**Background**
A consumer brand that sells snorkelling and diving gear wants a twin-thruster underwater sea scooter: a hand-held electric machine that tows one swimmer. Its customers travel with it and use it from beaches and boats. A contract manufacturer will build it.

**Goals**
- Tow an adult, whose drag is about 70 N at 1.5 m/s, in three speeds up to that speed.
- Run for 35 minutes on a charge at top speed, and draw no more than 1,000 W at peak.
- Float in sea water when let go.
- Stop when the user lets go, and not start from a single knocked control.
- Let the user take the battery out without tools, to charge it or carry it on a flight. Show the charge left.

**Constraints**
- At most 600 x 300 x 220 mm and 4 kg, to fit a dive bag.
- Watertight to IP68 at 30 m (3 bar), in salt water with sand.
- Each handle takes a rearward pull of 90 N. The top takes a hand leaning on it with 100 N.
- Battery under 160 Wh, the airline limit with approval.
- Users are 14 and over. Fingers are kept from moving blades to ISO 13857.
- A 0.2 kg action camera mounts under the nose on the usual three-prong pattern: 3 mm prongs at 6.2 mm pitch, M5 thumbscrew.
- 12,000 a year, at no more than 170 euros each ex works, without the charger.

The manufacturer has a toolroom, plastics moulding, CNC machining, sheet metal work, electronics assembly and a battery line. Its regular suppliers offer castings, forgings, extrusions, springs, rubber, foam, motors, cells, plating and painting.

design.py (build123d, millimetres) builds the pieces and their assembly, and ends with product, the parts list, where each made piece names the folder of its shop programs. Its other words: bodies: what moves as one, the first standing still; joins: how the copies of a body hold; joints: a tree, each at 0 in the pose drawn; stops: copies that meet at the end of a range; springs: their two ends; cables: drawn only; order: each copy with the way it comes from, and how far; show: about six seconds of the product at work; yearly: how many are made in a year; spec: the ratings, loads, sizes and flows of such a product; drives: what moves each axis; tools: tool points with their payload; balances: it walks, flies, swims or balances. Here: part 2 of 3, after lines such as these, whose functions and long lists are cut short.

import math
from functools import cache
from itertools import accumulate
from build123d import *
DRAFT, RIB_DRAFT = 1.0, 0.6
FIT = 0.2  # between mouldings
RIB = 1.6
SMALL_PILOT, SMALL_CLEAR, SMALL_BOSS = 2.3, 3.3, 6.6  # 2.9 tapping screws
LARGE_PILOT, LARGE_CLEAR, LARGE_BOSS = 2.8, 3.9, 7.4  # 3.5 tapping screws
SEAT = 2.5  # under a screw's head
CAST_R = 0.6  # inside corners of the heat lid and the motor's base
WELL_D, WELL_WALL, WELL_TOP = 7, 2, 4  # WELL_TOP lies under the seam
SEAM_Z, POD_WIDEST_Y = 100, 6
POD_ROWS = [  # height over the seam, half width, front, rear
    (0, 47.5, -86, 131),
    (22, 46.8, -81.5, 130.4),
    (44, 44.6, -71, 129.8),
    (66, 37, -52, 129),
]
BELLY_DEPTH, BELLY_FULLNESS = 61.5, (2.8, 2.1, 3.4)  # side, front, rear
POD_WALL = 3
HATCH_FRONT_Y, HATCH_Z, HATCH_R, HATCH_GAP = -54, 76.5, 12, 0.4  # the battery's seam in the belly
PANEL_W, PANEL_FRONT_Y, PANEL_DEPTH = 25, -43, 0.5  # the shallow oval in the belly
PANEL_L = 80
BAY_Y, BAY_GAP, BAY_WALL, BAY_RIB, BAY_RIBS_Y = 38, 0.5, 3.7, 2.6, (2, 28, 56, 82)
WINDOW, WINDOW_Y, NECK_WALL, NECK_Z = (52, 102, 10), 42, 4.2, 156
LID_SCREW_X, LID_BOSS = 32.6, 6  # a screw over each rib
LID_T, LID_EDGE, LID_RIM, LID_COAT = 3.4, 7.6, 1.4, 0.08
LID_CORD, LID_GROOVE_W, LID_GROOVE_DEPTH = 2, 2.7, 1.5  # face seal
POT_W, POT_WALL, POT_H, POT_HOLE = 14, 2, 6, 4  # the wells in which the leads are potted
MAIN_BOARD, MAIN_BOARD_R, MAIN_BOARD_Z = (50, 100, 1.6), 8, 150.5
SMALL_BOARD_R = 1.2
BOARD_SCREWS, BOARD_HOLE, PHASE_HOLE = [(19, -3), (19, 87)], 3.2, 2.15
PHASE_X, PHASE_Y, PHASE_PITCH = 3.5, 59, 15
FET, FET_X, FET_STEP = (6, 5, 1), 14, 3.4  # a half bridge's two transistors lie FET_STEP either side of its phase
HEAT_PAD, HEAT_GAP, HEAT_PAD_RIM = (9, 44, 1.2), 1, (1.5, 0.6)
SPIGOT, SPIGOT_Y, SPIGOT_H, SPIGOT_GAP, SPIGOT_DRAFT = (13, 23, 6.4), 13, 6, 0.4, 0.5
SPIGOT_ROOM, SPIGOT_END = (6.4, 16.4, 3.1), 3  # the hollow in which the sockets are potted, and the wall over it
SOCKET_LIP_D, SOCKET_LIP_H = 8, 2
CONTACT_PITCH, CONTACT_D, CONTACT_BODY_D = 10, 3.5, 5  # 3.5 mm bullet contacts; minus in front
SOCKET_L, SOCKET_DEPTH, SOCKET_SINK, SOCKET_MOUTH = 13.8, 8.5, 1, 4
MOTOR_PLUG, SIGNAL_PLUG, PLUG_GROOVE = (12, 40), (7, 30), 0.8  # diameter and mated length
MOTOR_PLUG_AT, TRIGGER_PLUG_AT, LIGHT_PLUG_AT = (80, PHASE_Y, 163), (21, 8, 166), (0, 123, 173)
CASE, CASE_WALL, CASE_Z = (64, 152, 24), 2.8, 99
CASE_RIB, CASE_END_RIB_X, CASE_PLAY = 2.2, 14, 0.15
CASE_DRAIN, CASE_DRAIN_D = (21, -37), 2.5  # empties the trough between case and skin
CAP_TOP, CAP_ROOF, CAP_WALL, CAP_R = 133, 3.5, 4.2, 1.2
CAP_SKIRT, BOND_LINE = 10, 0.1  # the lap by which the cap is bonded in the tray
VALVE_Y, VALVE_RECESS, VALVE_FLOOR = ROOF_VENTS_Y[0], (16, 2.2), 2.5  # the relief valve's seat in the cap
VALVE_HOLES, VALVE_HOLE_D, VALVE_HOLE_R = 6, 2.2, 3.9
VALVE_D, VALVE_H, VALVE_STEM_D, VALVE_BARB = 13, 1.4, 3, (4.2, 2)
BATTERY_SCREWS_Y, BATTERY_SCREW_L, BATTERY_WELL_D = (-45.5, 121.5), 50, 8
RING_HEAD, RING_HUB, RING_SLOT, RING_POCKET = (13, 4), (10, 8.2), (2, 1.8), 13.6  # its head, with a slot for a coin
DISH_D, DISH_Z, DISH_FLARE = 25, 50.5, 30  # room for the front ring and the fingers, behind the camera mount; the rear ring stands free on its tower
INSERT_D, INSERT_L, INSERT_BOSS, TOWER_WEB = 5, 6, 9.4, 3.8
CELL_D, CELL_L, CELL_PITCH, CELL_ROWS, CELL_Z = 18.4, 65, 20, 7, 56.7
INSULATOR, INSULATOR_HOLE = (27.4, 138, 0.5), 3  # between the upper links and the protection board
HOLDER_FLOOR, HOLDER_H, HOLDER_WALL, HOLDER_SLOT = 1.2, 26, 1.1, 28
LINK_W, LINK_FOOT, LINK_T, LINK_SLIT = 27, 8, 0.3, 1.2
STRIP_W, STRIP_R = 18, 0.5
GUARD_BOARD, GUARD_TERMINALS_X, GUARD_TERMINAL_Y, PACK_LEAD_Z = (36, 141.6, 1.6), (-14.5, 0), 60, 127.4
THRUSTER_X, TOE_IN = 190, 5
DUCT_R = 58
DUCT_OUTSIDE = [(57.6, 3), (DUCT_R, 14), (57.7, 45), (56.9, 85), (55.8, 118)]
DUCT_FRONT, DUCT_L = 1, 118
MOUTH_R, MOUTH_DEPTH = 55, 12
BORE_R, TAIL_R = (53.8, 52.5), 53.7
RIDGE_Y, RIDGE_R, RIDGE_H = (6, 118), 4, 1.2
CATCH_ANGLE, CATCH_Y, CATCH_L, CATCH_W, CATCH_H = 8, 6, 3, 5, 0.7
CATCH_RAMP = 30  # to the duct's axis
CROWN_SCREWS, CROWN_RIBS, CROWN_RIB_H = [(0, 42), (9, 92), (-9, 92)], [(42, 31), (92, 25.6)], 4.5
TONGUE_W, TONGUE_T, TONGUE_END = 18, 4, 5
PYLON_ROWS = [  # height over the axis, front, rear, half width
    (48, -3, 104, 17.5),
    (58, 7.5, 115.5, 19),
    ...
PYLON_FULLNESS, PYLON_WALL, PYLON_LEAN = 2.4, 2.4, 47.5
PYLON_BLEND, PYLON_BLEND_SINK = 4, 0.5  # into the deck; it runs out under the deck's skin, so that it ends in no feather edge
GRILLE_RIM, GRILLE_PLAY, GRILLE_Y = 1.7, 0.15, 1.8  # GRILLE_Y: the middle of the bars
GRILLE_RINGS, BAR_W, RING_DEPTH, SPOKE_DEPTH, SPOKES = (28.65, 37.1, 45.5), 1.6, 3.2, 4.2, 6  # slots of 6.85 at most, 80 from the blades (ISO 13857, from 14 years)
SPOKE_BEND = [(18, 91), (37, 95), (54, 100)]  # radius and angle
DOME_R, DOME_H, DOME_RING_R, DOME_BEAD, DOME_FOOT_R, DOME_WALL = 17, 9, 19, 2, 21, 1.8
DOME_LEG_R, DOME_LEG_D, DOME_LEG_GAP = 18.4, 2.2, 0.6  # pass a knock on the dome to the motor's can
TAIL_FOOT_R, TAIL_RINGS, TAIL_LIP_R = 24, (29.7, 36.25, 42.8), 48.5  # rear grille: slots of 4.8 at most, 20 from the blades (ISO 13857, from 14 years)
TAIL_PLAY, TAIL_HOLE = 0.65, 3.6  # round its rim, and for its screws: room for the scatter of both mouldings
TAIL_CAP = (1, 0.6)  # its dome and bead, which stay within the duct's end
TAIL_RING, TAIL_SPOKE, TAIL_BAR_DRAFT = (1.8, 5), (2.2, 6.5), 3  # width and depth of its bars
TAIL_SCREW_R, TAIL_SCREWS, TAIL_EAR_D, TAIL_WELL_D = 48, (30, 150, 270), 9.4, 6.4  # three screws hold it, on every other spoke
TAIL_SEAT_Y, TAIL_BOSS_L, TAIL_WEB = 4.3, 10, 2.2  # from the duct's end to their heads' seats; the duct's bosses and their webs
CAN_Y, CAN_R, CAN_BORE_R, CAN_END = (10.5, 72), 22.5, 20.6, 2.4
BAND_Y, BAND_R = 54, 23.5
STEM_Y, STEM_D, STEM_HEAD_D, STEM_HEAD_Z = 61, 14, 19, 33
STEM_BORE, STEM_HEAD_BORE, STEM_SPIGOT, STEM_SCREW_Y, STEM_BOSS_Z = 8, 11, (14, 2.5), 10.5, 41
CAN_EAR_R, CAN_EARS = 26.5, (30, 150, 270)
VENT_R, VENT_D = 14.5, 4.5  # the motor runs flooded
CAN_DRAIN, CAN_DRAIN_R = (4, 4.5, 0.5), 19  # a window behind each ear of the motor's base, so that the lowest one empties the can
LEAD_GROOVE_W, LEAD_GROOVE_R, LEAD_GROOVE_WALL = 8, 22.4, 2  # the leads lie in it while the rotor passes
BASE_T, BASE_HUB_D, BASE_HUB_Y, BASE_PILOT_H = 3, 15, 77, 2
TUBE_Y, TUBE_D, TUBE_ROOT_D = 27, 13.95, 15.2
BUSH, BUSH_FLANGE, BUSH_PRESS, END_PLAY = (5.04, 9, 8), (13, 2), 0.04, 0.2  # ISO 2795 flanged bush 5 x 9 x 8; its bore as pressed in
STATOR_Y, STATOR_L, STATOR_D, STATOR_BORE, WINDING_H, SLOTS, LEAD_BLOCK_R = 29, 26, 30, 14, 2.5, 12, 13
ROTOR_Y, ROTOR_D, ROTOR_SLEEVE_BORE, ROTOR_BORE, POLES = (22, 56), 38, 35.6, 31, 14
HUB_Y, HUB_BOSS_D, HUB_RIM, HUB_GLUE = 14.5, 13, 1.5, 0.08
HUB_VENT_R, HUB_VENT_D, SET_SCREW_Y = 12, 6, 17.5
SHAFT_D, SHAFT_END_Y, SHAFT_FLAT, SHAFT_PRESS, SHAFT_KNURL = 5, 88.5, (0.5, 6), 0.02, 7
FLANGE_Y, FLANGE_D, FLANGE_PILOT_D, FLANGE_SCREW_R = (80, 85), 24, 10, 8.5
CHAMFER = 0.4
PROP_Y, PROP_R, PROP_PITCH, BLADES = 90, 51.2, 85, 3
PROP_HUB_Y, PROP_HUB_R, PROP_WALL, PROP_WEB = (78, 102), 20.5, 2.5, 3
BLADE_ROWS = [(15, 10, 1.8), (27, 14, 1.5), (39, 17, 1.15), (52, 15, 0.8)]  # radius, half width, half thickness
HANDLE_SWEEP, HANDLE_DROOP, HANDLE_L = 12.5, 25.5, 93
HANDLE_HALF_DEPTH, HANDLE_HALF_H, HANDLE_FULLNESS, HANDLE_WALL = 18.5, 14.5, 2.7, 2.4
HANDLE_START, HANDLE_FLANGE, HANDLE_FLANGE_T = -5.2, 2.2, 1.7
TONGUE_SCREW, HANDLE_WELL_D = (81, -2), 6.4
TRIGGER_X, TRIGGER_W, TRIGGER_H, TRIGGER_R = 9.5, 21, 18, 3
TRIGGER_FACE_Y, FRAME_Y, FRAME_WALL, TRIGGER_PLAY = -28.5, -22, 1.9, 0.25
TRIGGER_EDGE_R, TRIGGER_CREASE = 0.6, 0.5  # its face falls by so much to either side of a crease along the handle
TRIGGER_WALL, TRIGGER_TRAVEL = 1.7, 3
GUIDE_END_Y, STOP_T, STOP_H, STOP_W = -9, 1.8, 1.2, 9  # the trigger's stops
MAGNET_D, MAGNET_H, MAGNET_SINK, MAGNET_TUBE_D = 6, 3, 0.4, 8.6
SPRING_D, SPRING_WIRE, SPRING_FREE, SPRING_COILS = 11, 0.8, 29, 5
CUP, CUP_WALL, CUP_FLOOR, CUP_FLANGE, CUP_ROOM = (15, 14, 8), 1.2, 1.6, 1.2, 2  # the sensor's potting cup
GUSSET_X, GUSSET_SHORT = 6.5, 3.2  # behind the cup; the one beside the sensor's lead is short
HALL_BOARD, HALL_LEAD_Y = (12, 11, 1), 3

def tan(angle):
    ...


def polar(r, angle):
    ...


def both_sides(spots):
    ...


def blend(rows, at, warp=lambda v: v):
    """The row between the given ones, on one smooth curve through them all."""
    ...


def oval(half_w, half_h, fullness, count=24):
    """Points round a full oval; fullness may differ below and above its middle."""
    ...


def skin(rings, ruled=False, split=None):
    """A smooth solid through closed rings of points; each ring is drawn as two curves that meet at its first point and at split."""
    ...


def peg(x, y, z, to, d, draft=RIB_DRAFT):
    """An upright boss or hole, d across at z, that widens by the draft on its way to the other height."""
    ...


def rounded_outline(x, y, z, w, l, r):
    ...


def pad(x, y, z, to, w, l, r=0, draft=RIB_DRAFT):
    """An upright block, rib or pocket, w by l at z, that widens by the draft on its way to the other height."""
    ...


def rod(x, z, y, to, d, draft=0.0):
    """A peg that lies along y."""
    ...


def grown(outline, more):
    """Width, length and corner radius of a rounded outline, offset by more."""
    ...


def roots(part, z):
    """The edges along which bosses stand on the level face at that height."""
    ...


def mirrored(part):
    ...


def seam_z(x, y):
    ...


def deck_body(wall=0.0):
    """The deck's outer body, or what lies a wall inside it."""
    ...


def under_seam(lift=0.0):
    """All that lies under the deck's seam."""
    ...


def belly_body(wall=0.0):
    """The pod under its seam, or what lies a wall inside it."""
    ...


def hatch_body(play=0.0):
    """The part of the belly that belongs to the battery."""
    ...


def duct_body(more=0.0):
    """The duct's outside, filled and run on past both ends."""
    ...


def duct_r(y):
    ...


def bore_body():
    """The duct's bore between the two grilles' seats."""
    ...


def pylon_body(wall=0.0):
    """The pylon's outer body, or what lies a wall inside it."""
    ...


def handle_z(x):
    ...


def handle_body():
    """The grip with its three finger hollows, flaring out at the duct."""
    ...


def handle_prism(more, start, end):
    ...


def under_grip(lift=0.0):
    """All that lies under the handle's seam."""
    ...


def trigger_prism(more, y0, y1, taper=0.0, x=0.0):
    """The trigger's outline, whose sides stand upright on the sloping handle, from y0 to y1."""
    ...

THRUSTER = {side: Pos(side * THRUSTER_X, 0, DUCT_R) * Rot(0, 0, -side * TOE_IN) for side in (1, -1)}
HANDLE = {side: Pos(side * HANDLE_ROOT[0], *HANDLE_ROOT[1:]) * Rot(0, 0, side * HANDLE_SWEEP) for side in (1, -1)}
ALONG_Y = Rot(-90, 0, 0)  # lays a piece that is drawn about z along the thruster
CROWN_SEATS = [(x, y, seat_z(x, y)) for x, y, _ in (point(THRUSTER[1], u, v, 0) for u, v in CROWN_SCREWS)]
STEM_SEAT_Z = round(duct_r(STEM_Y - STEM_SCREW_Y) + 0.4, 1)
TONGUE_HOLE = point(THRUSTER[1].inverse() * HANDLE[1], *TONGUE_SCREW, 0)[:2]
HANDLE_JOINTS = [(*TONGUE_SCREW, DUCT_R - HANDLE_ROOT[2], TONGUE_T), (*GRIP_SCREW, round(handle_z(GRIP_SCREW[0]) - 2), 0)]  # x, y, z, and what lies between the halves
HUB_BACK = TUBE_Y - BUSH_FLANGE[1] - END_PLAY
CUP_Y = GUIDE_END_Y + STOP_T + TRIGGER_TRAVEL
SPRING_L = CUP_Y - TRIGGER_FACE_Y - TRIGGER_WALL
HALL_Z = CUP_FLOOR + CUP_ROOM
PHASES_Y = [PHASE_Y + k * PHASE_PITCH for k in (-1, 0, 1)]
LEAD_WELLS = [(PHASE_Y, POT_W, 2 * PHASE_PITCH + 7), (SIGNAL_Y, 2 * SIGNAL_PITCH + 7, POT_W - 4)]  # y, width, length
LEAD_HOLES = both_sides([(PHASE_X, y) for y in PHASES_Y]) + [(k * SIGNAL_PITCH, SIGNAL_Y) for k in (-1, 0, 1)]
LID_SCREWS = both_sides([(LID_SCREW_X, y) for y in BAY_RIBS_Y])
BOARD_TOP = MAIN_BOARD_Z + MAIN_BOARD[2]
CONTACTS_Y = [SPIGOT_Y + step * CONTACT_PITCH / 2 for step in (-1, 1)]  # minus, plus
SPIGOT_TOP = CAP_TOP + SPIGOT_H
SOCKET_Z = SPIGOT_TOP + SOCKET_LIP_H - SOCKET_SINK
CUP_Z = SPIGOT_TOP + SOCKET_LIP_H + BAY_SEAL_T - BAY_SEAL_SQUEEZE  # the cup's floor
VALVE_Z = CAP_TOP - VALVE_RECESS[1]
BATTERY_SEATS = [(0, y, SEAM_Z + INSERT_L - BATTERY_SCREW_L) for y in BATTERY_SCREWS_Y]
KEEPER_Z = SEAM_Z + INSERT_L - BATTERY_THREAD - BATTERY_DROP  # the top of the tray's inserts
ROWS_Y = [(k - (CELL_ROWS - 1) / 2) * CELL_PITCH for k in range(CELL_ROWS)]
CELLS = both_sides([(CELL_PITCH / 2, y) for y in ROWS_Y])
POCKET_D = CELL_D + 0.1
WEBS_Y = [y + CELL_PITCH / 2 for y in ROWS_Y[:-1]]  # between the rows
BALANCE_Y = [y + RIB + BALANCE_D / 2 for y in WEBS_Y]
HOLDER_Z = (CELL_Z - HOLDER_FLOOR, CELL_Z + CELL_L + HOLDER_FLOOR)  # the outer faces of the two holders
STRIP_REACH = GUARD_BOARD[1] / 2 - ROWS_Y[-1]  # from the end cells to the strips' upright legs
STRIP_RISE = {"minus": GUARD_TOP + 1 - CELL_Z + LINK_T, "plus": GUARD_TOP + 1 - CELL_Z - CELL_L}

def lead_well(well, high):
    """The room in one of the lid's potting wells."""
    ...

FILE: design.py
def make_heat_lid():
    """Shuts the controller's room and gives the bridges' heat to the water in the deck. It is coated all over, and touches no other metal."""
    top, pad_z = NECK_Z + LID_T, BOARD_TOP + FET[2] + HEAT_GAP
    with BuildPart() as lid:
        with BuildSketch(Plane.XY.offset(NECK_Z)):
            with Locations((0, WINDOW_Y)):
                RectangleRounded(2 * LID_SCREW_X + LID_EDGE, *grown(WINDOW, NECK_WALL + LID_RIM)[1:])
        extrude(amount=LID_T, taper=3)
        # heat pedestals and pilot below
        pocket = (HEAT_PAD[0] + FIT, HEAT_PAD[1] + FIT, 1)
        add([pad(x, PHASE_Y, pad_z - HEAT_PAD_RIM[1], NECK_Z + 1, *grown(pocket, HEAT_PAD_RIM[0]), 5) for x in (FET_X, -FET_X)])
        fillet(roots(lid, NECK_Z), CAST_R)
        add([pad(x, PHASE_Y, pad_z, pad_z - 1, *pocket, 5) for x in (FET_X, -FET_X)], mode=Mode.SUBTRACT)
        add(pad(0, WINDOW_Y, NECK_Z - 1.2, NECK_Z + 1, *grown(WINDOW, -0.35), draft=3).cut(pad(0, WINDOW_Y, NECK_Z + 2, NECK_Z - 2, *grown(WINDOW, -2.2), draft=3)))
        # potting wells and plug saddles above
        add([pad(0, y, top + POT_H, top - 1, w + 2 * POT_WALL, l + 2 * POT_WALL, 2 + POT_WALL, 3) for y, w, l in LEAD_WELLS])
        fillet(roots(lid, top), CAST_R)
        add([lead_well(well, POT_H + 1) for well in range(len(LEAD_WELLS))], mode=Mode.SUBTRACT)
        add([pad(x, PHASE_Y, top - 1.8, top + 0.01, HEAT_PAD[0] - 3, HEAT_PAD[1] - 3, 1.5, 5) for x in (FET_X + 1, -FET_X - 1)], mode=Mode.SUBTRACT)
        (x, y, z), (d, length) = TRIGGER_PLUG_AT, SIGNAL_PLUG
        add([pad(side * x, y + step * length / 4, z, top - 1, d + 3, RIB, draft=2) for side in (1, -1) for step in (1, -1)])
        add([rod(side * x, z, y - length / 2, y + length / 2, d - 2 * PLUG_GROOVE + 0.1 + 2 * LID_COAT) for side in (1, -1)], mode=Mode.SUBTRACT)
        groove = grown(WINDOW, NECK_WALL / 2)
        add(pad(0, WINDOW_Y, NECK_Z + LID_GROOVE_DEPTH, NECK_Z - 0.1, *grown(groove, LID_GROOVE_W / 2), draft=3).cut(pad(0, WINDOW_Y, NECK_Z - 0.1, NECK_Z + LID_GROOVE_DEPTH + 1, *grown(groove, -LID_GROOVE_W / 2 - 0.1), draft=3)), mode=Mode.SUBTRACT)
        add([peg(x, y, NECK_Z - 1, top + 1, SMALL_CLEAR, 3) for x, y in LID_SCREWS], mode=Mode.SUBTRACT)
        add([peg(x, y, NECK_Z - 0.1, top + 1, POT_HOLE, 3) for x, y in LEAD_HOLES], mode=Mode.SUBTRACT)
    return lid.part


def make_main_board():
    with BuildPart() as board:
        with BuildSketch():
            RectangleRounded(*MAIN_BOARD[:2], MAIN_BOARD_R)
            with Locations([(x, y - WINDOW_Y) for x, y in both_sides(BOARD_SCREWS) + [(0, y) for y in CONTACTS_Y]]):
                Circle(BOARD_HOLE / 2, mode=Mode.SUBTRACT)
            with Locations(both_sides([(PHASE_X, y - WINDOW_Y) for y in PHASES_Y])):
                Circle(PHASE_HOLE / 2, mode=Mode.SUBTRACT)
        extrude(amount=MAIN_BOARD[2])
    return board.part


def make_heat_pad():
    with BuildPart() as sheet:
        with BuildSketch():
            RectangleRounded(*HEAT_PAD[:2], 1)
        extrude(amount=HEAT_PAD[2])
    return sheet.part


# ---------------------------------------------------------------- Battery
def case_ribs(z, to, thick):
    """A rib across the case between each two rows of cells, and two along it at each end."""
    across = [pad(0, y, z, to, CASE[0] + 2, thick) for y in WEBS_Y]
    start, end = ROWS_Y[-1] + CELL_D / 4, CASE[1] / 2
    return across + [pad(x, way * (start + end) / 2, z, to, thick, end - start) for x in (CASE_END_RIB_X, -CASE_END_RIB_X) for way in (1, -1)]


def holder_room(mouth, floor, play=0.0):
    """The room for a cell holder, from its mouth to its floor."""
    return pad(0, 0, mouth, floor, *grown(CASE, -CAP_WALL - play), draft=-RIB_DRAFT)


def battery_well(y, top, more=0.0):
    """The hollow of the screw's tower at y, run on to the case's wall."""
    way = math.copysign(1, y - BAY_Y)
    near, far = BAY_Y + way * (CASE[1] / 2 + RIB), y + way * BATTERY_WELL_D / 2
    return pad(0, (near + far) / 2, top, SEAM_Z - BELLY_DEPTH - 2, *grown((BATTERY_WELL_D, abs(far - near), BATTERY_WELL_D / 2 - 0.1), more))


def ring_pocket(y, seat, more=0.0):
    """The pocket in the belly in which a battery screw's head lies."""
    return peg(0, y, seat + more, SEAM_Z - BELLY_DEPTH - 2, RING_POCKET + 2 * more)


def ring_dish(more=0.0):
    """The dish round the front screw, in which its ring turns and folds at any angle."""
    return peg(0, BATTERY_SCREWS_Y[0], DISH_Z + more, SEAM_Z - BELLY_DEPTH - 2, DISH_D + 2 * more * tan(45 - DISH_FLARE / 2), DISH_FLARE)


def make_battery_tray():
    """The pod's belly, with the wall of the cells' case standing in it."""
    low, mouth, shoulder = SEAM_Z - BELLY_DEPTH - 2, HOLDER_Z[0] + HOLDER_H, KEEPER_Z - INSERT_L
    with BuildPart() as ribs:  # they stiffen the floor, carry the lower holder and lean the walls on it
        add(case_ribs(mouth - 0.5, low, CASE_RIB - 0.4))
        add(holder_room(mouth, HOLDER_Z[0]), mode=Mode.SUBTRACT)
        add(pad(0, 0, mouth, low, *grown(CASE, -1), draft=0), mode=Mode.INTERSECT)
    with BuildPart() as inside:
        add(pad(0, BAY_Y, CASE_Z, low, *CASE))
        # the two screws' towers, the inserts' bosses on them with a web to the case and the tail, and the walls of the heads' pockets and the dish
        tower, front, tail = BATTERY_WELL_D + 3.6, BATTERY_SCREWS_Y[0], POD_ROWS[0][3]
        add(pad(0, BAY_Y, shoulder, low, tower, BATTERY_SCREWS_Y[1] - front + tower, tower / 2 - 0.1))
        add([peg(0, y, SEAM_Z, shoulder - 1, INSERT_BOSS) for y in BATTERY_SCREWS_Y])
        add(pad(0, (front + tail) / 2, CASE_Z - FIT, low, TOWER_WEB, tail - front))
        add([ring_pocket(y, z, RIB) for _, y, z in BATTERY_SEATS])
        add(pad(0, BAY_Y, CASE_Z + 0.1, low - 1, *grown(CASE, -CASE_WALL), draft=-RIB_DRAFT), mode=Mode.SUBTRACT)
        add([BAY * ribs.part, ring_dish(POD_WALL)])
        add(belly_body(POD_WALL / 2), mode=Mode.INTERSECT, clean=False)
    with BuildPart() as panel:
        add(pad(0, PANEL_FRONT_Y + PANEL_L / 2, HOLDER_Z[0], low, PANEL_W, PANEL_L, PANEL_W / 2 - 0.1))
        add(belly_body(PANEL_DEPTH), mode=Mode.SUBTRACT, clean=False)
    with BuildPart() as heel:  # the rear tower runs on through the skin, down to its screw's seat
        _, y, z = BATTERY_SEATS[1]
        add(pad(0, y - RING_HEAD[0] / 4, z, shoulder, RING_HEAD[0], 1.5 * RING_HEAD[0], RING_HEAD[0] / 2 - 0.1))
        add(belly_body(PANEL_DEPTH), mode=Mode.SUBTRACT, clean=False)
    with BuildPart() as tray:
        add(belly_body(), clean=False)
        add([belly_body(POD_WALL), panel.part], mode=Mode.SUBTRACT, clean=False)
        add(hatch_body(-HATCH_GAP / 2), mode=Mode.INTERSECT, clean=False)
        add([inside.part, heel.part], clean=False)
        add(ring_dish(), mode=Mode.SUBTRACT, clean=False)
        for _, y, z in BATTERY_SEATS:
            add([ring_pocket(y, z), battery_well(y, shoulder - RIB)], mode=Mode.SUBTRACT, clean=False)
            bores = [peg(0, y, shoulder - RIB - 1, shoulder + 1, INSERT_D - 0.6, 0), peg(0, y, shoulder, KEEPER_Z + 1, INSERT_D, 0), peg(0, y, KEEPER_Z, SEAM_Z + 1, INSERT_D + 0.4)]
            add(bores, mode=Mode.SUBTRACT, clean=False)
        add([peg(x, y, low, HOLDER_Z[0], CASE_DRAIN_D, 0) for x, y in both_sides([CASE_DRAIN])], mode=Mode.SUBTRACT, clean=False)
    return tray.part


def spigot_room(low):
    """The hollow in the cap's spigot, down to that height."""
    return pad(0, SPIGOT_Y - BAY_Y, SPIGOT_TOP - SPIGOT_END, low, *SPIGOT_ROOM)


def make_battery_cap():
    """Shuts the pack: its skirt is bonded in the tray, its spigot carries the potted sockets, and its roof the relief valve."""
    y, inside, skirt = SPIGOT_Y - BAY_Y, CAP_TOP - CAP_ROOF, CASE_Z - CAP_SKIRT
    with BuildPart() as cap:
        add(pad(0, 0, CASE_Z, CAP_TOP, *CASE, draft=-RIB_DRAFT))
        fillet(cap.edges().group_by(Axis.Z)[-1], CAP_R)
        add(pad(0, 0, CASE_Z, skirt, *grown(CASE, -CASE_WALL - BOND_LINE), draft=-RIB_DRAFT))
        add(pad(0, y, CAP_TOP, SPIGOT_TOP, *SPIGOT, draft=-SPIGOT_DRAFT))
        chamfer(cap.edges().group_by(Axis.Z)[-1], CHAMFER)
        add([peg(0, at - BAY_Y, SPIGOT_TOP + SOCKET_LIP_H, SPIGOT_TOP, SOCKET_LIP_D, 10) for at in CONTACTS_Y])
        mouth = HOLDER_Z[1] - HOLDER_H
        add(pad(0, 0, skirt - 1, inside, *grown(CASE, (mouth - skirt + 1) * tan(RIB_DRAFT) - CAP_WALL), draft=-RIB_DRAFT), mode=Mode.SUBTRACT)
        # ribs that hold the upper holder down and prop the roof on it
        inner, outer = GUARD_BOARD[0] / 2 + 0.5, CASE[0] / 2 - CAP_ROOF
        add([pad(side * (inner + outer) / 2, v, HOLDER_Z[1], inside + 0.2, outer - inner, CASE_RIB) for side in (1, -1) for v in WEBS_Y])
        # each socket is pushed up against the shoulder under its mouth
        add(spigot_room(inside - 0.1), mode=Mode.SUBTRACT)
        for v in (at - BAY_Y for at in CONTACTS_Y):
            add([peg(0, v, SOCKET_Z, SPIGOT_TOP - SPIGOT_END - 1, CONTACT_BODY_D, 0), peg(0, v, SOCKET_Z - 0.1, CUP_Z, SOCKET_MOUTH, 10)], mode=Mode.SUBTRACT)
        # the relief valve's sunk seat, with the holes that its umbrella covers
        v, floor = VALVE_Y - BAY_Y, VALVE_Z - VALVE_FLOOR
        add(peg(0, v, floor, inside + 0.2, VALVE_RECESS[0] + 2 * VALVE_FLOOR, 10))
        add(peg(0, v, VALVE_Z, CAP_TOP + 1, VALVE_RECESS[0], 10), mode=Mode.SUBTRACT)
        with Locations((0, v, VALVE_Z)):
            Hole(VALVE_STEM_D / 2, VALVE_FLOOR)
            with PolarLocations(VALVE_HOLE_R, VALVE_HOLES):
                Hole(VALVE_HOLE_D / 2, VALVE_FLOOR)
    return cap.part


def make_cell_holder():
    """A ring round each cell, with a ledge on which the can's rim bears at either end, and webs from wall to wall that prop the case's flat sides against the water."""
    with BuildPart() as holder:
        add(case_ribs(0, HOLDER_H, RIB))
        add(holder_room(HOLDER_H, 0, CASE_PLAY), mode=Mode.INTERSECT)
        add([peg(x, y, 0, HOLDER_H, POCKET_D + 2 * HOLDER_WALL) for x, y in CELLS])
        add([peg(x, y, HOLDER_FLOOR, HOLDER_H + 1, POCKET_D) for x, y in CELLS], mode=Mode.SUBTRACT)
        add(pad(0, 0, -1, HOLDER_FLOOR + LINK_T, HOLDER_SLOT, CASE[1], draft=0), mode=Mode.SUBTRACT)
    return holder.part


def make_cell_link():
    """Joins two pairs of cells; the slits steer the welding current."""
    with BuildPart() as link:
        with BuildSketch():
            RectangleRounded(LINK_W, CELL_PITCH + LINK_FOOT, 1)
            with GridLocations(CELL_PITCH, CELL_PITCH, 2, 2):
                SlotOverall(LINK_FOOT / 2, LINK_SLIT, mode=Mode.SUBTRACT)
        extrude(amount=LINK_T)
    return link.part


def make_pack_insulator():
    """Covers the upper links; the balance leads pass it."""
    with BuildPart() as sheet:
        with BuildSketch():
            RectangleRounded(*INSULATOR[:2], 1)
            with Locations([(0, y) for y in BALANCE_Y]):
                Circle(INSULATOR_HOLE / 2, mode=Mode.SUBTRACT)
        extrude(amount=INSULATOR[2])
    return sheet.part


def end_strip(rise):
    """Joins the last pair of cells to the protection board."""
    with BuildPart() as strip:
        with BuildSketch():
            RectangleRounded(LINK_W, LINK_FOOT, 1)
        extrude(amount=LINK_T)
        with BuildSketch(Plane.YZ) as leg:
            Polygon((0, 0), (STRIP_REACH + LINK_T, 0), (STRIP_REACH + LINK_T, rise), (STRIP_REACH, rise), (STRIP_REACH, LINK_T), (0, LINK_T), align=None)
            fillet(leg.vertices().sort_by_distance((STRIP_REACH + LINK_T, 0))[0], STRIP_R + LINK_T)
            fillet(leg.vertices().sort_by_distance((STRIP_REACH, LINK_T))[0], STRIP_R)
        extrude(amount=STRIP_W / 2, both=True)
    return strip.part


def make_minus_strip():
    return end_strip(STRIP_RISE["minus"])


def make_plus_strip():
    return end_strip(STRIP_RISE["plus"])


# ---------------------------------------------------------------- Thruster
def catch_places():
    return [Rot(0, CATCH_ANGLE + 90 * k, 0) for k in range(4)]


def catch_groove():
    """Takes the front grille's barbs. They bear on a ramp that the mould's core can climb."""
    r, top, end = MOUTH_R, CATCH_Y + CATCH_L + 0.3, DUCT_FRONT + MOUTH_DEPTH - 0.2
    return ALONG_Y * turned([(r - 0.3, top - (CATCH_H + 0.3) / tan(CATCH_RAMP)), (r + CATCH_H, top), (r + CATCH_H - 0.15, top + 0.9), (r - 0.3, end)])


def tail_places():
    """Of the rear grille's screws; y runs inward from the duct's end, and x outward."""
    return [Rot(0, -angle, 0) * Pos(TAIL_SCREW_R, 0, 0) for angle in TAIL_SCREWS]


def tail_lug(y, to, d):
    """An ear or notch round a rear screw, d across at y, that runs on outward through the rim at its full width."""
    return pad(TAIL_EAR_D / 2, 0, y, to, d + TAIL_EAR_D, d, d / 2 - 0.1, DRAFT).rotate(Axis.X, -90)


TAIL = Pos(0, 2 * DUCT_FRONT + DUCT_L, 0) * Rot(0, 0, 180)  # the rear grille's place
TAIL_RIM_END = DUCT_FRONT + MOUTH_DEPTH - FIT  # its rim stops short of the duct's shoulder, so that its ears bear on the bosses


@cache
def make_left_duct():
    front, rear = DUCT_FRONT, DUCT_FRONT + DUCT_L
    with BuildPart() as ridge:
        a, b = ((duct_r(y) + RIDGE_H - RIDGE_R, y) for y in RIDGE_Y)
        with BuildSketch():
            with BuildLine():
                middle = sum(RIDGE_Y) / 2
                ThreePointArc((a[0] + RIDGE_R - RIDGE_H - 0.4, a[1]), (duct_r(middle) + RIDGE_H, middle), (b[0] + RIDGE_R - RIDGE_H - 0.4, b[1]))
                Polyline((a[0] + RIDGE_R - RIDGE_H - 0.4, a[1]), a, b, (b[0] + RIDGE_R - RIDGE_H - 0.4, b[1]))
            make_face()
        revolve(axis=Axis(a, (b[0] - a[0], b[1] - a[1], 0)))
    with BuildPart() as boss:  # for a screw of the rear grille, on a web: widest at the grille's shoulder, and rounded toward the blades
        face, shoulder = TAIL_SEAT_Y + SEAT, front + MOUTH_DEPTH
        end = face + TAIL_BOSS_L
        flank = lambda width: [(width / 2, face), (width / 2 + (shoulder - face) * tan(DRAFT), shoulder), (width / 2, end)]
        with BuildSketch() as side:
            Polygon((0, face), *flank(SMALL_BOSS), (0, end), align=None)
            fillet(side.vertices().sort_by_distance((SMALL_BOSS / 2, end))[0], RIB)
        revolve(axis=Axis.Y)
        with BuildSketch(Plane.YZ):
            Polygon(*[(y, -w) for w, y in flank(TAIL_WEB)], *[(y, w) for w, y in flank(TAIL_WEB)[::-1]], align=None)
        extrude(amount=TAIL_R + RIB / 2 - TAIL_SCREW_R)
        add(rod(0, 0, end - RIB, face - 1, SMALL_PILOT - 0.1, RIB_DRAFT), mode=Mode.SUBTRACT)
    with BuildPart() as duct:
        with BuildSketch(Plane(origin=(0, 0, 0), x_dir=(1, 0, -1), z_dir=(1, 0, 1))):
            with BuildLine():
                Spline(DUCT_OUTSIDE)
                ThreePointArc(DUCT_OUTSIDE[0], ((DUCT_OUTSIDE[0][0] + MOUTH_R) / 2, front), (MOUTH_R - 0.2, front + 0.8))
                Polyline((MOUTH_R - 0.2, front + 0.8), (0, front + 0.8), (0, rear - 0.5), (TAIL_R - 0.2, rear - 0.5))
                ThreePointArc((TAIL_R - 0.2, rear - 0.5), ((DUCT_OUTSIDE[-1][0] + TAIL_R) / 2, rear), DUCT_OUTSIDE[-1])
            make_face()
        revolve(axis=Axis.Y)
        add(ridge.part.rotate(Axis(a, (b[0] - a[0], b[1] - a[1], 0)), 180))
        # crown: bosses for the deck, ribs that centre the pylon, seats for the motor's screws
        add([peg(u, v, z - DUCT_R, BORE_R[1] - 3, LARGE_BOSS) for (u, v), (_, _, z) in zip(CROWN_SCREWS, CROWN_SEATS)])
        add([pad(0, v, duct_r(v) + CROWN_RIB_H, BORE_R[1] - 3, w, RIB) for v, w in CROWN_RIBS])
        add([peg(0, STEM_Y + step * STEM_SCREW_Y, STEM_SEAT_Z, BORE_R[1], SMALL_BOSS) for step in (1, -1)])
        # tongue for the handle
        with BuildSketch():
            with Locations((TONGUE_HOLE[0] - TONGUE_END, TONGUE_HOLE[1])):
                RectangleRounded(DUCT_R / 2, TONGUE_W, 4, align=(Align.MIN, Align.CENTER))
        extrude(amount=TONGUE_T / 2, both=True, taper=DRAFT)
        add(bore_body(), mode=Mode.SUBTRACT)
        add([rod(0, 0, front + MOUTH_DEPTH, 0, 2 * MOUTH_R, DRAFT), rod(0, 0, rear - MOUTH_DEPTH, rear + 1, 2 * TAIL_R, DRAFT)], mode=Mode.SUBTRACT)
        add(catch_groove(), mode=Mode.SUBTRACT)
        add([TAIL * place * boss.part for place in tail_places()])
        holes = [peg(u, v, duct_r(v) - 0.3, z - DUCT_R + 1, LARGE_PILOT - 0.3) for (u, v), (_, _, z) in zip(CROWN_SCREWS, CROWN_SEATS)]
        holes += [peg(0, STEM_Y + step * STEM_SCREW_Y, BORE_R[1] - 2, DUCT_R + 2, SMALL_CLEAR - 0.1) for step in (1, -1)]
        holes += [peg(0, STEM_Y, BORE_R[1] - 2, DUCT_R + 2, STEM_SPIGOT[0] + FIT), peg(*TONGUE_HOLE, 0, TONGUE_T, SMALL_CLEAR), peg(*TONGUE_HOLE, 0, -TONGUE_T, SMALL_CLEAR)]
        add(holes, mode=Mode.SUBTRACT)
    return duct.part


def make_right_duct():
    return mirrored(make_left_duct())


@cache
def make_left_pylon():
    """The raked fairing between duct and deck, with its blend into the deck."""
    here, (high, front, rear, half_w) = THRUSTER[1].inverse(), PYLON_ROWS[-1]
    with BuildPart() as pylon:
        add(here * deck_body(PYLON_BLEND_SINK) & pad(0, rear / 2, 0, 2 * high, 3 * half_w, rear + 2 * front, draft=0), clean=False)
        add(pylon_body(), clean=False)
        root = [edge for edge in pylon.edges(Select.NEW) if edge.bounding_box().max.Z < seam_z(THRUSTER_X, 0) - DUCT_R]
        add(pylon.part.fillet(PYLON_BLEND, root), mode=Mode.REPLACE, clean=False)
        add([pylon_body(PYLON_WALL), duct_body(0.05)], mode=Mode.SUBTRACT, clean=False)
        add(here * under_seam(-1), mode=Mode.INTERSECT, clean=False)
        add(here * deck_body(-0.05), mode=Mode.SUBTRACT, clean=False)
    return pylon.part


def make_right_pylon():
    return mirrored(make_left_pylon())


def catch_window(r, length):
    return Solid.make_box(length, CATCH_L + 3 * FIT, CATCH_W + 1, Plane((r, CATCH_Y - 2 * FIT, -CATCH_W / 2 - 0.5)))


def dome_y(r, cap):
    """The outside of a grille's dome at that radius; cap is the height of the dome and of the bead under it."""
    ball = (DOME_R ** 2 + cap[0] ** 2) / (2 * cap[0])
    return GRILLE_Y - sum(cap) + ball - math.sqrt(ball ** 2 - r ** 2)


def grille(outer, end, bars, cap, foot, lip_r=None):
    """Rim and hollow dome with the bars between them; foot is the radius and depth of the dome's foot, and y runs inward from the duct's end."""
    slope, inner = (end - GRILLE_Y) * tan(DRAFT), outer - GRILLE_RIM
    with BuildPart() as part:
        with BuildSketch():
            with BuildLine():  # rim
                nose = lip_r or inner
                lip = [(inner + slope / 2, CATCH_Y - 1), (nose + slope / 2, GRILLE_Y + 0.6)] if lip_r else []
                Polyline((outer + slope, GRILLE_Y), (outer + 0.02, end - 1), (outer - 0.5, end), (inner + slope * 2, end), *lip, (nose, GRILLE_Y))
                ThreePointArc((nose, GRILLE_Y), ((nose + outer) / 2, GRILLE_Y - GRILLE_RIM / 2), (outer + slope, GRILLE_Y))
            make_face()
            with BuildLine():  # dome, bead and foot
                bead, (foot_r, foot_y) = GRILLE_Y - cap[1], (foot[0], GRILLE_Y + foot[1])
                outside = [(r, dome_y(r, cap)) for r in (0, DOME_R / 2, DOME_R)]
                inside = [(r, dome_y(r, cap) + DOME_WALL) for r in (0, DOME_R / 2, DOME_R - 0.4)]
                sole = [(foot_r - 0.2 - DOME_WALL, foot_y), (foot_r - 0.4 - DOME_WALL, GRILLE_Y + DOME_WALL)] if lip_r else [(DOME_R - 0.2, foot_y)]
                ThreePointArc(outside)
                ThreePointArc(outside[-1], ((DOME_R + DOME_RING_R) / 2, bead - 0.8), (DOME_RING_R, bead))
                Polyline((DOME_RING_R, bead), (DOME_RING_R + 0.2, GRILLE_Y - 0.4), (foot_r, GRILLE_Y), (foot_r - 0.2, foot_y), *sole, inside[-1])
                ThreePointArc(inside)
                Line(inside[0], outside[0])
            make_face()
        revolve(axis=Axis.Y)
        add(bars)
    return part.part


def spoke_places():
    return [Rot(0, 360 * k / SPOKES, 0) for k in range(SPOKES)]

@cache
def make_left_grille():
    """Three rings and six curved spokes, legs behind the dome, and four barbs."""
    with BuildPart() as spoke:
        with BuildLine(Plane.XZ.offset(-GRILLE_Y)) as path:
            Spline([polar(min(r, MOUTH_R - GRILLE_PLAY - GRILLE_RIM / 2), angle) for r, angle in SPOKE_BEND])
        with BuildSketch(Plane(path.line @ 0, x_dir=(0, 1, 0), z_dir=path.line % 0)):
            Ellipse(SPOKE_DEPTH / 2, BAR_W / 2)
        sweep(path=path.line)
    with BuildPart() as rings:
        with BuildSketch():
            with Locations([(r, GRILLE_Y) for r in GRILLE_RINGS]):
                Ellipse(BAR_W / 2, RING_DEPTH / 2)
        revolve(axis=Axis.Y)
    legs = [rod(*polar(DOME_LEG_R, 360 * (k + 0.5) / SPOKES), CAN_Y[0] - DOME_LEG_GAP, GRILLE_Y + 1, DOME_LEG_D, DRAFT) for k in range(SPOKES)]
    outer, root, end = MOUTH_R - GRILLE_PLAY, CATCH_Y + CATCH_L + FIT, DUCT_FRONT + MOUTH_DEPTH - 1
    with BuildPart() as barb:
        with BuildSketch():
            Polygon((outer - 0.8, root), (outer + CATCH_H, root), (outer + CATCH_H - 0.05, root + 0.6), (outer - 0.2, end), (outer - 0.8, end), align=None)
        extrude(amount=CATCH_W / 2, both=True)
    with BuildPart() as guard:
        add(grille(outer, DUCT_FRONT + MOUTH_DEPTH, [rings.part, *(place * spoke.part for place in spoke_places()), *legs], (DOME_H, DOME_BEAD), (DOME_FOOT_R, 2.6)))
        add([place * barb.part for place in catch_places()])
        add([place * catch_window(outer - 4, 6) for place in catch_places()], mode=Mode.SUBTRACT)
    return guard.part


def make_right_grille():
    return mirrored(make_left_grille())


def tail_bar(x, width, depth):
    """The section of a rear bar at x: round at both edges, and widest at GRILLE_Y, from where it runs inward."""
    half, end = width / 2, GRILLE_Y + depth - width / 2
    tip = half - (depth - width) * tan(TAIL_BAR_DRAFT)
    with BuildSketch() as bar:
        with BuildLine():
            ThreePointArc((x - half, GRILLE_Y), (x, GRILLE_Y - 0.9 * half), (x + half, GRILLE_Y))
            ThreePointArc((x - tip, end - tip), (x, end - 0.1 * tip), (x + tip, end - tip))
            for side in (1, -1):
                Line((x + side * half, GRILLE_Y), (x + side * tip, end - tip))
        make_face()
    return bar.face()


def make_rear_grille():
    """Guards the blades on the swimmer's side: its bars are deep, so that they neither spread nor give way, and three ears are screwed to the duct."""
    start, end = TAIL_FOOT_R - DOME_WALL / 2, TAIL_R - TAIL_PLAY - GRILLE_RIM / 2
    spoke = Solid.extrude(Pos(0, 0, start) * tail_bar(0, *TAIL_SPOKE), (0, 0, end - start))
    rings = [Solid.revolve(tail_bar(r, *TAIL_RING), 360, Axis.Y) for r in TAIL_RINGS]
    face = TAIL_SEAT_Y + SEAT
    with BuildPart() as ear:
        add(tail_lug(face, GRILLE_Y, TAIL_EAR_D))
        add(rod(-TAIL_SCREW_R, 0, 0, 2 * face, 2 * end), mode=Mode.INTERSECT)
    rooms = [tail_lug(face, DUCT_FRONT + MOUTH_DEPTH + 1, SMALL_BOSS + 2 * TAIL_PLAY), rod(0, 0, TAIL_SEAT_Y, 0, TAIL_WELL_D, DRAFT), rod(0, 0, TAIL_SEAT_Y - 1, face + 1, TAIL_HOLE)]
    with BuildPart() as guard:
        add(grille(TAIL_R - TAIL_PLAY, TAIL_RIM_END, [*rings, *(place * spoke for place in spoke_places())], TAIL_CAP, (TAIL_FOOT_R, TAIL_SPOKE[1] - 0.5), TAIL_LIP_R))
        add([place * ear.part for place in tail_places()])
        for room in rooms:
            add([place * room for place in tail_places()], mode=Mode.SUBTRACT)
    return guard.part


def stem_holes():
    """The way of the motor's leads, and the pilots of the stem's two screws."""
    way = [peg(0, STEM_Y, CAN_BORE_R - 2, DUCT_R, STEM_BORE - 0.1), peg(0, STEM_Y, STEM_HEAD_Z + SEAT, DUCT_R, STEM_HEAD_BORE - 0.4)]
    return way + [peg(0, STEM_Y + step * STEM_SCREW_Y, STEM_BOSS_Z + 2, DUCT_R, SMALL_PILOT - 0.2) for step in (1, -1)]


def lead_groove(more=0.0):
    """The groove in the can's crown, from the mouth to the stem's bore; it widens aft."""
    rings = [Pos(0, y, 0) * Rot(-90, 0, 0) * rounded_outline(0, 4 - LEAD_GROOVE_R, 0, *grown((LEAD_GROOVE_W, 8, 1), more + (y - STEM_Y) * tan(DRAFT) * (-1 if more else 1)))
             for y in (STEM_Y, CAN_Y[1] + (0 if more else 1))]
    return Solid.make_loft(rings, ruled=True)


def make_motor_can():
    """The motor's fairing, with the hollow stem by which it hangs in the duct."""
    front, rear = CAN_Y
    taper = lambda length: length * tan(DRAFT)
    with BuildPart() as stem:
        add([peg(0, STEM_Y, CAN_R - 3, STEM_HEAD_Z, STEM_D, 0), peg(0, STEM_Y, STEM_HEAD_Z, DUCT_R, STEM_HEAD_D, 0)])
        for step in (1, -1):
            with BuildSketch(Plane.XY.offset(STEM_BOSS_Z)):
                with Locations((0, STEM_Y)):
                    Circle(SMALL_BOSS / 2 + 0.3)
                with Locations((0, STEM_Y + step * STEM_SCREW_Y)):
                    Circle(SMALL_BOSS / 2)
                with Locations((0, STEM_Y + step * STEM_SCREW_Y / 2)):
                    Trapezoid(SMALL_BOSS + 0.6, STEM_SCREW_Y, 90 - math.degrees(0.3 / STEM_SCREW_Y), rotation=90 - 90 * step)
            extrude(amount=DUCT_R - STEM_BOSS_Z)
        add(bore_body(), mode=Mode.INTERSECT)
        add(peg(0, STEM_Y, BORE_R[1] - 2, BORE_R[0] + STEM_SPIGOT[1] - 0.6, STEM_SPIGOT[0], 0))
        chamfer(stem.edges().group_by(Axis.Z)[-1], CHAMFER)
    with BuildPart() as can:
        with BuildSketch(Plane(origin=(0, 0, 0), x_dir=(1, 0, -1), z_dir=(1, 0, 1))) as side:
            Polygon((0, front), (CAN_R - taper(BAND_Y - front), front), (CAN_R, BAND_Y - 1), (BAND_R - taper(STEM_Y - BAND_Y), BAND_Y), (BAND_R, STEM_Y), (BAND_R - taper(rear - STEM_Y), rear), (0, rear), align=None)
            fillet(side.vertices().sort_by_distance((CAN_R, front))[0], 2.5)
        revolve(axis=Axis.Y)
        add([stem.part, lead_groove(LEAD_GROOVE_WALL)])
        for angle in CAN_EARS:
            turn = Rot(0, -angle, 0)
            add(turn * rod(CAN_EAR_R, 0, rear, STEM_Y, SMALL_BOSS, DRAFT))
            add(turn * Solid.make_sphere(SMALL_BOSS / 2 + taper(rear - STEM_Y), Plane((CAN_EAR_R, STEM_Y, 0), x_dir=(-1, 0, 0), z_dir=(0, -1, 0)), 0, 90))
            add(turn * pad(CAN_EAR_R - 3, 0, rear, STEM_Y, 4, 4).rotate(Axis.X, -90))
        add(rod(0, 0, rear + 1, front + CAN_END, 2 * CAN_BORE_R, -DRAFT), mode=Mode.SUBTRACT)
        add(rod(0, 0, rear - CHAMFER, rear + 0.1, 2 * CAN_BORE_R - 0.1, 45), mode=Mode.SUBTRACT)
        holes = stem_holes() + [rod(*polar(CAN_EAR_R, angle), STEM_Y + 1, rear + 1, SMALL_PILOT - 0.2, RIB_DRAFT) for angle in CAN_EARS]
        holes += [rod(*polar(VENT_R, angle), front - 1, front + CAN_END + 1, VENT_D) for angle in range(0, 360, 60)]
        add([*holes, lead_groove()], mode=Mode.SUBTRACT)
    return can.part


def turned(profile):
    """A piece that is turned about z from a closed profile of (radius, z)."""
    with BuildPart() as part:
        with BuildSketch(Plane.XZ):
            Polygon(*profile, align=None)
        revolve(axis=Axis.Z)
    return part.part


def make_motor_base(stock=0.0):
    """The motor's end shield, with the tube that carries stator and bushes; z runs aft. With stock: as moulded."""
    face, back, c = CAN_Y[1], CAN_Y[1] + BASE_T, CHAMFER
    bore, seat, shoulder, hub = BUSH[1] / 2, TUBE_D / 2, STATOR_Y + STATOR_L, BASE_HUB_D / 2
    root = [(TUBE_ROOT_D / 2, shoulder), (TUBE_ROOT_D / 2 + 0.2, face - 1), (TUBE_ROOT_D / 2 + 1.2, face), (hub + 2, face), (hub + 2, back), (hub + 0.6, back), (hub, back + 0.6)]
    if stock:
        start, end = TUBE_Y - stock, BASE_HUB_Y + stock
        tube = [(bore - stock, start), (seat + stock, start), *root, (hub - 0.05, BASE_HUB_Y), (hub - 0.1, end), (bore - stock, end), (bore - stock - 0.3, shoulder)]
    else:
        tube = [(bore, TUBE_Y + c), (bore + c, TUBE_Y), (seat - c, TUBE_Y), (seat, TUBE_Y + c), (seat, shoulder), *root, (hub - 0.05, BASE_HUB_Y), (bore + c, BASE_HUB_Y), (bore, BASE_HUB_Y - c)]
    with BuildPart() as base:
        with BuildSketch(Plane.XY.offset(face)) as shield:
            Circle(BAND_R - 0.1)
            for angle in CAN_EARS:
                with Locations(polar(CAN_EAR_R - 3, -angle)):
                    SlotCenterToCenter(6, SMALL_BOSS + 0.6, rotation=-angle)
            fillet([v for v in shield.vertices() if abs(Vector(v).length - BAND_R + 0.1) < 0.01 and min((Vector(v) - polar(CAN_EAR_R, -a)).length for a in CAN_EARS) < SMALL_BOSS], 1)
        extrude(amount=BASE_T, taper=3)
        add(peg(0, 0, face - BASE_PILOT_H, face + 1, 2 * CAN_BORE_R - 0.4, 3).cut(peg(0, 0, face + 2, face - BASE_PILOT_H - 1, 2 * CAN_BORE_R - 4.4, 3)))
        fillet(base.edges().filter_by(GeomType.CIRCLE).filter_by_position(Axis.Z, face - 0.01, face + 0.01).filter_by(lambda e: e.is_closed).sort_by(SortBy.RADIUS)[0], CAST_R)
        holes = [peg(*polar(CAN_EAR_R, -angle), face - 0.1, back + 1, SMALL_CLEAR - 0.1, 3) for angle in CAN_EARS]
        holes += [peg(*polar(VENT_R, angle), face - 0.1, back + 1, VENT_D, 3) for angle in range(0, 360, 60)]
        holes += [Rot(0, 0, -angle) * pad(CAN_DRAIN_R, 0, face, to, *CAN_DRAIN, 3) for angle in CAN_EARS for to in (back + 1, face - BASE_PILOT_H - 1)]
        add([*holes, peg(0, 0, face - 1, back + 1, BASE_HUB_D, 0)], mode=Mode.SUBTRACT)
        add(turned(tube))
    return base.part


def rotor_hub_profile():
    bore, boss, rim, spigot, c = SHAFT_D / 2 + 0.02, HUB_BOSS_D / 2, ROTOR_D / 2, (ROTOR_SLEEVE_BORE - HUB_GLUE) / 2, CHAMFER
    front, back = ROTOR_Y[0] - HUB_RIM, HUB_BACK
    return [(bore, HUB_Y + c), (bore + c, HUB_Y), (boss - c, HUB_Y), (boss, HUB_Y + c), (boss, front), (rim, front), (rim, ROTOR_Y[0]), (spigot, ROTOR_Y[0]),
            (spigot, back - c), (spigot - c, back), (bore + c, back), (bore, back - c)]


def make_rotor_hub():
    """Carries the magnet ring, and grips the shaft's flat by a set screw."""
    with BuildPart() as hub:
        add(turned(rotor_hub_profile()))
        with Locations(Plane.XY.offset(HUB_BACK)):
            with PolarLocations(HUB_VENT_R, 4, 45):
                Hole(HUB_VENT_D / 2)
        with BuildSketch(Plane.YZ):
            with Locations((0, SET_SCREW_Y)):
                Circle(3 / 2)  # M3, tapped
        extrude(amount=HUB_BOSS_D / 2 + 1, mode=Mode.SUBTRACT)
    return hub.part


def make_shaft():
    """Its rear end is straight-knurled over SHAFT_KNURL for the propeller's flange; the knurl is drawn plain."""
    with BuildPart() as shaft:
        with BuildSketch(Plane.XY.offset(HUB_Y)):
            Circle(SHAFT_D / 2)
        extrude(amount=SHAFT_END_Y - HUB_Y)
        chamfer(shaft.edges().filter_by(GeomType.CIRCLE), CHAMFER)
        with Locations((SHAFT_D / 2 - SHAFT_FLAT[0], 0, HUB_Y)):
            Box(SHAFT_D, SHAFT_D, SHAFT_FLAT[1], align=(Align.MIN, Align.CENTER, Align.MIN), mode=Mode.SUBTRACT)
    return shaft.part


def flange_profile():
    bore, rim, pilot, c = (SHAFT_D - SHAFT_PRESS) / 2, FLANGE_D / 2, FLANGE_PILOT_D / 2, CHAMFER
    nose, (front, back) = BASE_HUB_Y + BUSH_FLANGE[1], FLANGE_Y
    return [(bore, nose + c), (bore + c, nose), (BUSH_FLANGE[0] / 2, nose), (BUSH_FLANGE[0] / 2, front), (rim - c, front), (rim, front + c), (rim, back - c), (rim - c, back),
            (pilot, back), (pilot, SHAFT_END_Y - c), (pilot - c, SHAFT_END_Y), (bore + c, SHAFT_END_Y), (bore, SHAFT_END_Y - c)]


def make_propeller_flange():
    """Pressed on the shaft's knurl; its nose runs on the rear bush's flange, and gives it the propeller's thrust."""
    with BuildPart() as flange:
        add(turned(flange_profile()))
        with Locations(Plane.XY.offset(FLANGE_Y[1])):
            with PolarLocations(FLANGE_SCREW_R, 2):
                Hole(3 / 2)  # M3, tapped
    return flange.part


def blade_y(r, across):
    """A blade's middle surface, at so far across from its centre line."""
    return PROP_Y + across * PROP_PITCH / (2 * math.pi * r)


def blade_places():
    return [Rot(0, 360 * (k + 0.5) / BLADES, 0) for k in range(BLADES)]


def blade_rows():
    """Radius, half width and half thickness of a blade's sections."""
    first, last = BLADE_ROWS[0][0], BLADE_ROWS[-1][0]
    return [(r, *blend(BLADE_ROWS, r)) for r in (first + (last - first) * k / 5 for k in range(6))]


def blade_shadow(way, more):
    """What lies behind (way 1) or ahead of (-1) a blade's middle surface."""
    far, sections = PROP_Y + 16 * way, []
    for r, half_w, _ in blade_rows():
        w = half_w + more
        sections.append(Wire.make_polygon([(r, blade_y(r, -w) + more * way / 2, -w), (r, blade_y(r, w) + more * way / 2, w), (r, far, w), (r, far, -w)]))
    return Solid.make_loft(sections)


@cache
def make_left_propeller():
    (front, rear), web = PROP_HUB_Y, FLANGE_Y[1]
    blade = skin([[(r, blade_y(r, across) + thick, across) for across, thick in oval(w, t, 3)] for r, w, t in blade_rows()]) & rod(0, 0, front, rear, 2 * PROP_R)
    end_r, inner = PROP_HUB_R - (PROP_Y - front) * tan(DRAFT), PROP_HUB_R - PROP_WALL
    room = rod(0, 0, front - 1, rear + 1, 2 * PROP_HUB_R - PROP_WALL)
    # beside each blade the hub's draft runs on to the blade's root
    runs = [rod(0, 0, PROP_Y + way, PROP_Y - 11 * way, 2 * PROP_HUB_R - 0.06, RIB_DRAFT).cut(room) & blade_shadow(way, -0.3) for way in (1, -1)]
    with BuildPart() as propeller:
        with BuildSketch() as hub:
            Polygon((FLANGE_PILOT_D / 2 + 0.05, web), (inner - 0.2, web), (inner, front), (end_r, front), (PROP_HUB_R, PROP_Y), (end_r, rear),
                    (inner, rear), (inner - 0.3, web + PROP_WEB), (FLANGE_PILOT_D / 2 + 0.05, web + PROP_WEB), align=None)
            fillet([v for v in hub.vertices() if abs(v.X - inner) < 0.5 and front < v.Y < rear], 1)
        revolve(axis=Axis.Y)
        for shape in (*runs, blade.cut(room)):
            add([place * shape for place in blade_places()], clean=False)
        add([rod(side * FLANGE_SCREW_R, 0, web - 1, rear, 3.3) for side in (1, -1)], mode=Mode.SUBTRACT, clean=False)
    return propeller.part


def make_right_propeller():
    return mirrored(make_left_propeller())


# ---------------------------------------------------------------- Handle and trigger
@cache
def handle_half(way):
    """The left handle's top (way 1) or bottom (-1)."""
    far, cup_z = way * 60, handle_z(TRIGGER_X)
    frame = TRIGGER_PLAY + FRAME_WALL
    keep = Mode.SUBTRACT if way > 0 else Mode.INTERSECT
    with BuildPart() as flange:
        add(pad(0, 0, way * 22, -way * 8, HANDLE_FLANGE_T, 60).rotate(Axis.Z, -HANDLE_SWEEP).translate((HANDLE_START, 0, 0)))
        add(handle_prism(HANDLE_FLANGE, HANDLE_START - 3, HANDLE_START + 3), mode=Mode.INTERSECT, clean=False)
    with BuildPart() as inside:
        # guide of the trigger, and the ribs either side of the sensor cup's flange
        add(pad(TRIGGER_X, GUIDE_END_Y - 6, cup_z, cup_z + way * 25, TRIGGER_W + 2 * frame - 0.8, 11.8).fuse(pad(TRIGGER_X, GUIDE_END_Y - 6, cup_z, cup_z - way * 8, TRIGGER_W + 2 * frame - 0.8, 11.8, draft=-RIB_DRAFT)))
        flange_y = CUP_Y + CUP[2] - CUP_FLANGE / 2
        add([pad(TRIGGER_X, flange_y + step * (CUP_FLANGE / 2 + RIB / 2 + 0.15), cup_z - way * 8, cup_z + way * 20, CUP[0] + 7, RIB - 0.3) for step in (1, -1)])
        behind = CUP_Y + CUP[2] + RIB / 2
        for step in (1, -1):
            length = GUSSET_SHORT if way > 0 > step else HANDLE_HALF_DEPTH
            add(pad(TRIGGER_X + step * GUSSET_X, behind + length / 2, cup_z - way * 8, cup_z + way * 20, RIB - 0.3, length))
        add(under_grip(), mode=keep)
        for x, y, z, between in HANDLE_JOINTS:
            add(peg(x, y, z + way * between / 2, far, SMALL_BOSS if way > 0 else HANDLE_WELL_D + 3.4))
        add(handle_prism(-HANDLE_WALL / 2 - 0.4, HANDLE_START + 1, HANDLE_L), mode=Mode.INTERSECT, clean=False)
    with BuildPart() as half:
        add(handle_body(), clean=False)
        add([flange.part, trigger_prism(frame, FRAME_Y, GUIDE_END_Y - 2, x=TRIGGER_X)], clean=False)
        add(handle_prism(-HANDLE_WALL, HANDLE_START - 4, HANDLE_L + 12), mode=Mode.SUBTRACT, clean=False)
        add(HANDLE[1].inverse() * THRUSTER[1] * duct_body(0.1), mode=Mode.SUBTRACT, clean=False)
        add(under_grip(), mode=keep, clean=False)
        add(inside.part, clean=False)
        add(trigger_prism(TRIGGER_PLAY, FRAME_Y - 1, GUIDE_END_Y + 1, x=TRIGGER_X), mode=Mode.SUBTRACT, clean=False)
        add(pad(TRIGGER_X, CUP_Y + CUP[2] / 2 - 0.3, cup_z + way * (CUP[1] / 2 + 0.1), cup_z - way * 12, CUP[0] + 0.2, CUP[2] - 0.6), mode=Mode.SUBTRACT, clean=False)
        add(pad(TRIGGER_X, CUP_Y + CUP[2] + 1.5, cup_z + way * 5.5, cup_z - way * 12, 11, 5), mode=Mode.SUBTRACT, clean=False)
        for x, y, z, between in HANDLE_JOINTS:
            if way > 0:
                add(peg(x, y, handle_z(x) + HANDLE_HALF_H - HANDLE_WALL - 0.8, z - 1, SMALL_PILOT - 0.2), mode=Mode.SUBTRACT, clean=False)
            else:
                seat = z - between / 2 - WELL_WALL
                add([peg(x, y, seat, seat - 20, HANDLE_WELL_D), peg(x, y, seat - 1, z + 1, SMALL_CLEAR, 0)], mode=Mode.SUBTRACT, clean=False)
    return half.part


def make_left_handle_top():
    return handle_half(1)


def make_left_handle_bottom():
    return handle_half(-1)


def make_right_handle_top():
    return mirrored(handle_half(1))


def make_right_handle_bottom():
    return mirrored(handle_half(-1))


@cache
def make_left_trigger():
    """A hollow button; its ears stop it against the guide, and its tube carries the magnet inside the spring."""
    end, floor = GUIDE_END_Y + STOP_T, TRIGGER_FACE_Y + TRIGGER_WALL
    with BuildPart() as trigger:
        add(trigger_prism(0, end, TRIGGER_FACE_Y, -RIB_DRAFT))
        with BuildSketch(Plane((0, 0, 0), x_dir=(0, 1, 0), z_dir=(1, 0, -tan(HANDLE_DROOP)))):
            crease = [(TRIGGER_FACE_Y + 2 * TRIGGER_CREASE * abs(step), step * TRIGGER_H) for step in (-1, 0, 1)]
            Polygon(*crease, (TRIGGER_FACE_Y - 1, TRIGGER_H), (TRIGGER_FACE_Y - 1, -TRIGGER_H), align=None)
        extrude(amount=TRIGGER_W, both=True, mode=Mode.SUBTRACT)
        facets = trigger.faces().filter_by(lambda face: face.normal_at().Y < -0.9)
        fillet([edge for edge in facets.edges() if edge.center().Y > TRIGGER_FACE_Y + 0.01], TRIGGER_EDGE_R)
        with BuildSketch(Plane.XZ.offset(-end)):
            w, h = STOP_W / 2, TRIGGER_H / 2 + STOP_H
            Polygon(*[(u, handle_z(u) + v) for u, v in ((w, h), (-w, h), (-w, -h), (w, -h))], align=None)
        extrude(amount=STOP_T)
        add(trigger_prism(-TRIGGER_WALL, end + 1, floor, -RIB_DRAFT), mode=Mode.SUBTRACT)
        add(rod(0, 0, end, floor - 0.5, MAGNET_TUBE_D, RIB_DRAFT))
        add([rod(0, 0, end + 1, end - MAGNET_SINK - MAGNET_H, MAGNET_D + 0.2), rod(0, 0, floor, end, MAGNET_D - 1.2, RIB_DRAFT)], mode=Mode.SUBTRACT)
    return trigger.part


def make_right_trigger():
    return mirrored(make_left_trigger())


def make_trigger_spring():
    with BuildPart() as spring:
        with BuildSketch():
            Circle(SPRING_D / 2)
            Circle(SPRING_D / 2 - SPRING_WIRE, mode=Mode.SUBTRACT)
        extrude(amount=SPRING_L)
    return spring.part


def cup_room():
    return CUP[0] - 2 * CUP_WALL, CUP[1] - 2 * CUP_WALL, 0.8


def make_sensor_cup():
    """The Hall board is potted in it; its floor, at z = 0, is the spring's seat and the trigger's stop."""
    w, l, h = CUP
    with BuildPart() as cup:
        add(pad(0, 0, h, 0, w, l, 1.5, -DRAFT))
        add(pad(0, 0, h - CUP_FLANGE, h, w + 2 * CUP_FLANGE, l + 0.4, 1.5, 0))
        add(pad(0, 0, h + 1, HALL_Z, *cup_room(), -DRAFT), mode=Mode.SUBTRACT)
        add(pad(0, 0, h, CUP_FLOOR, w - 2 * CUP_WALL - 1.2, l - 2 * CUP_WALL - 0.4, 0.6, -DRAFT), mode=Mode.SUBTRACT)
    return cup.part


def make_hall_board():
    with BuildPart() as board:
        with BuildSketch():
            RectangleRounded(*HALL_BOARD[:2], SMALL_BOARD_R)
        extrude(amount=HALL_BOARD[2])
    return board.part
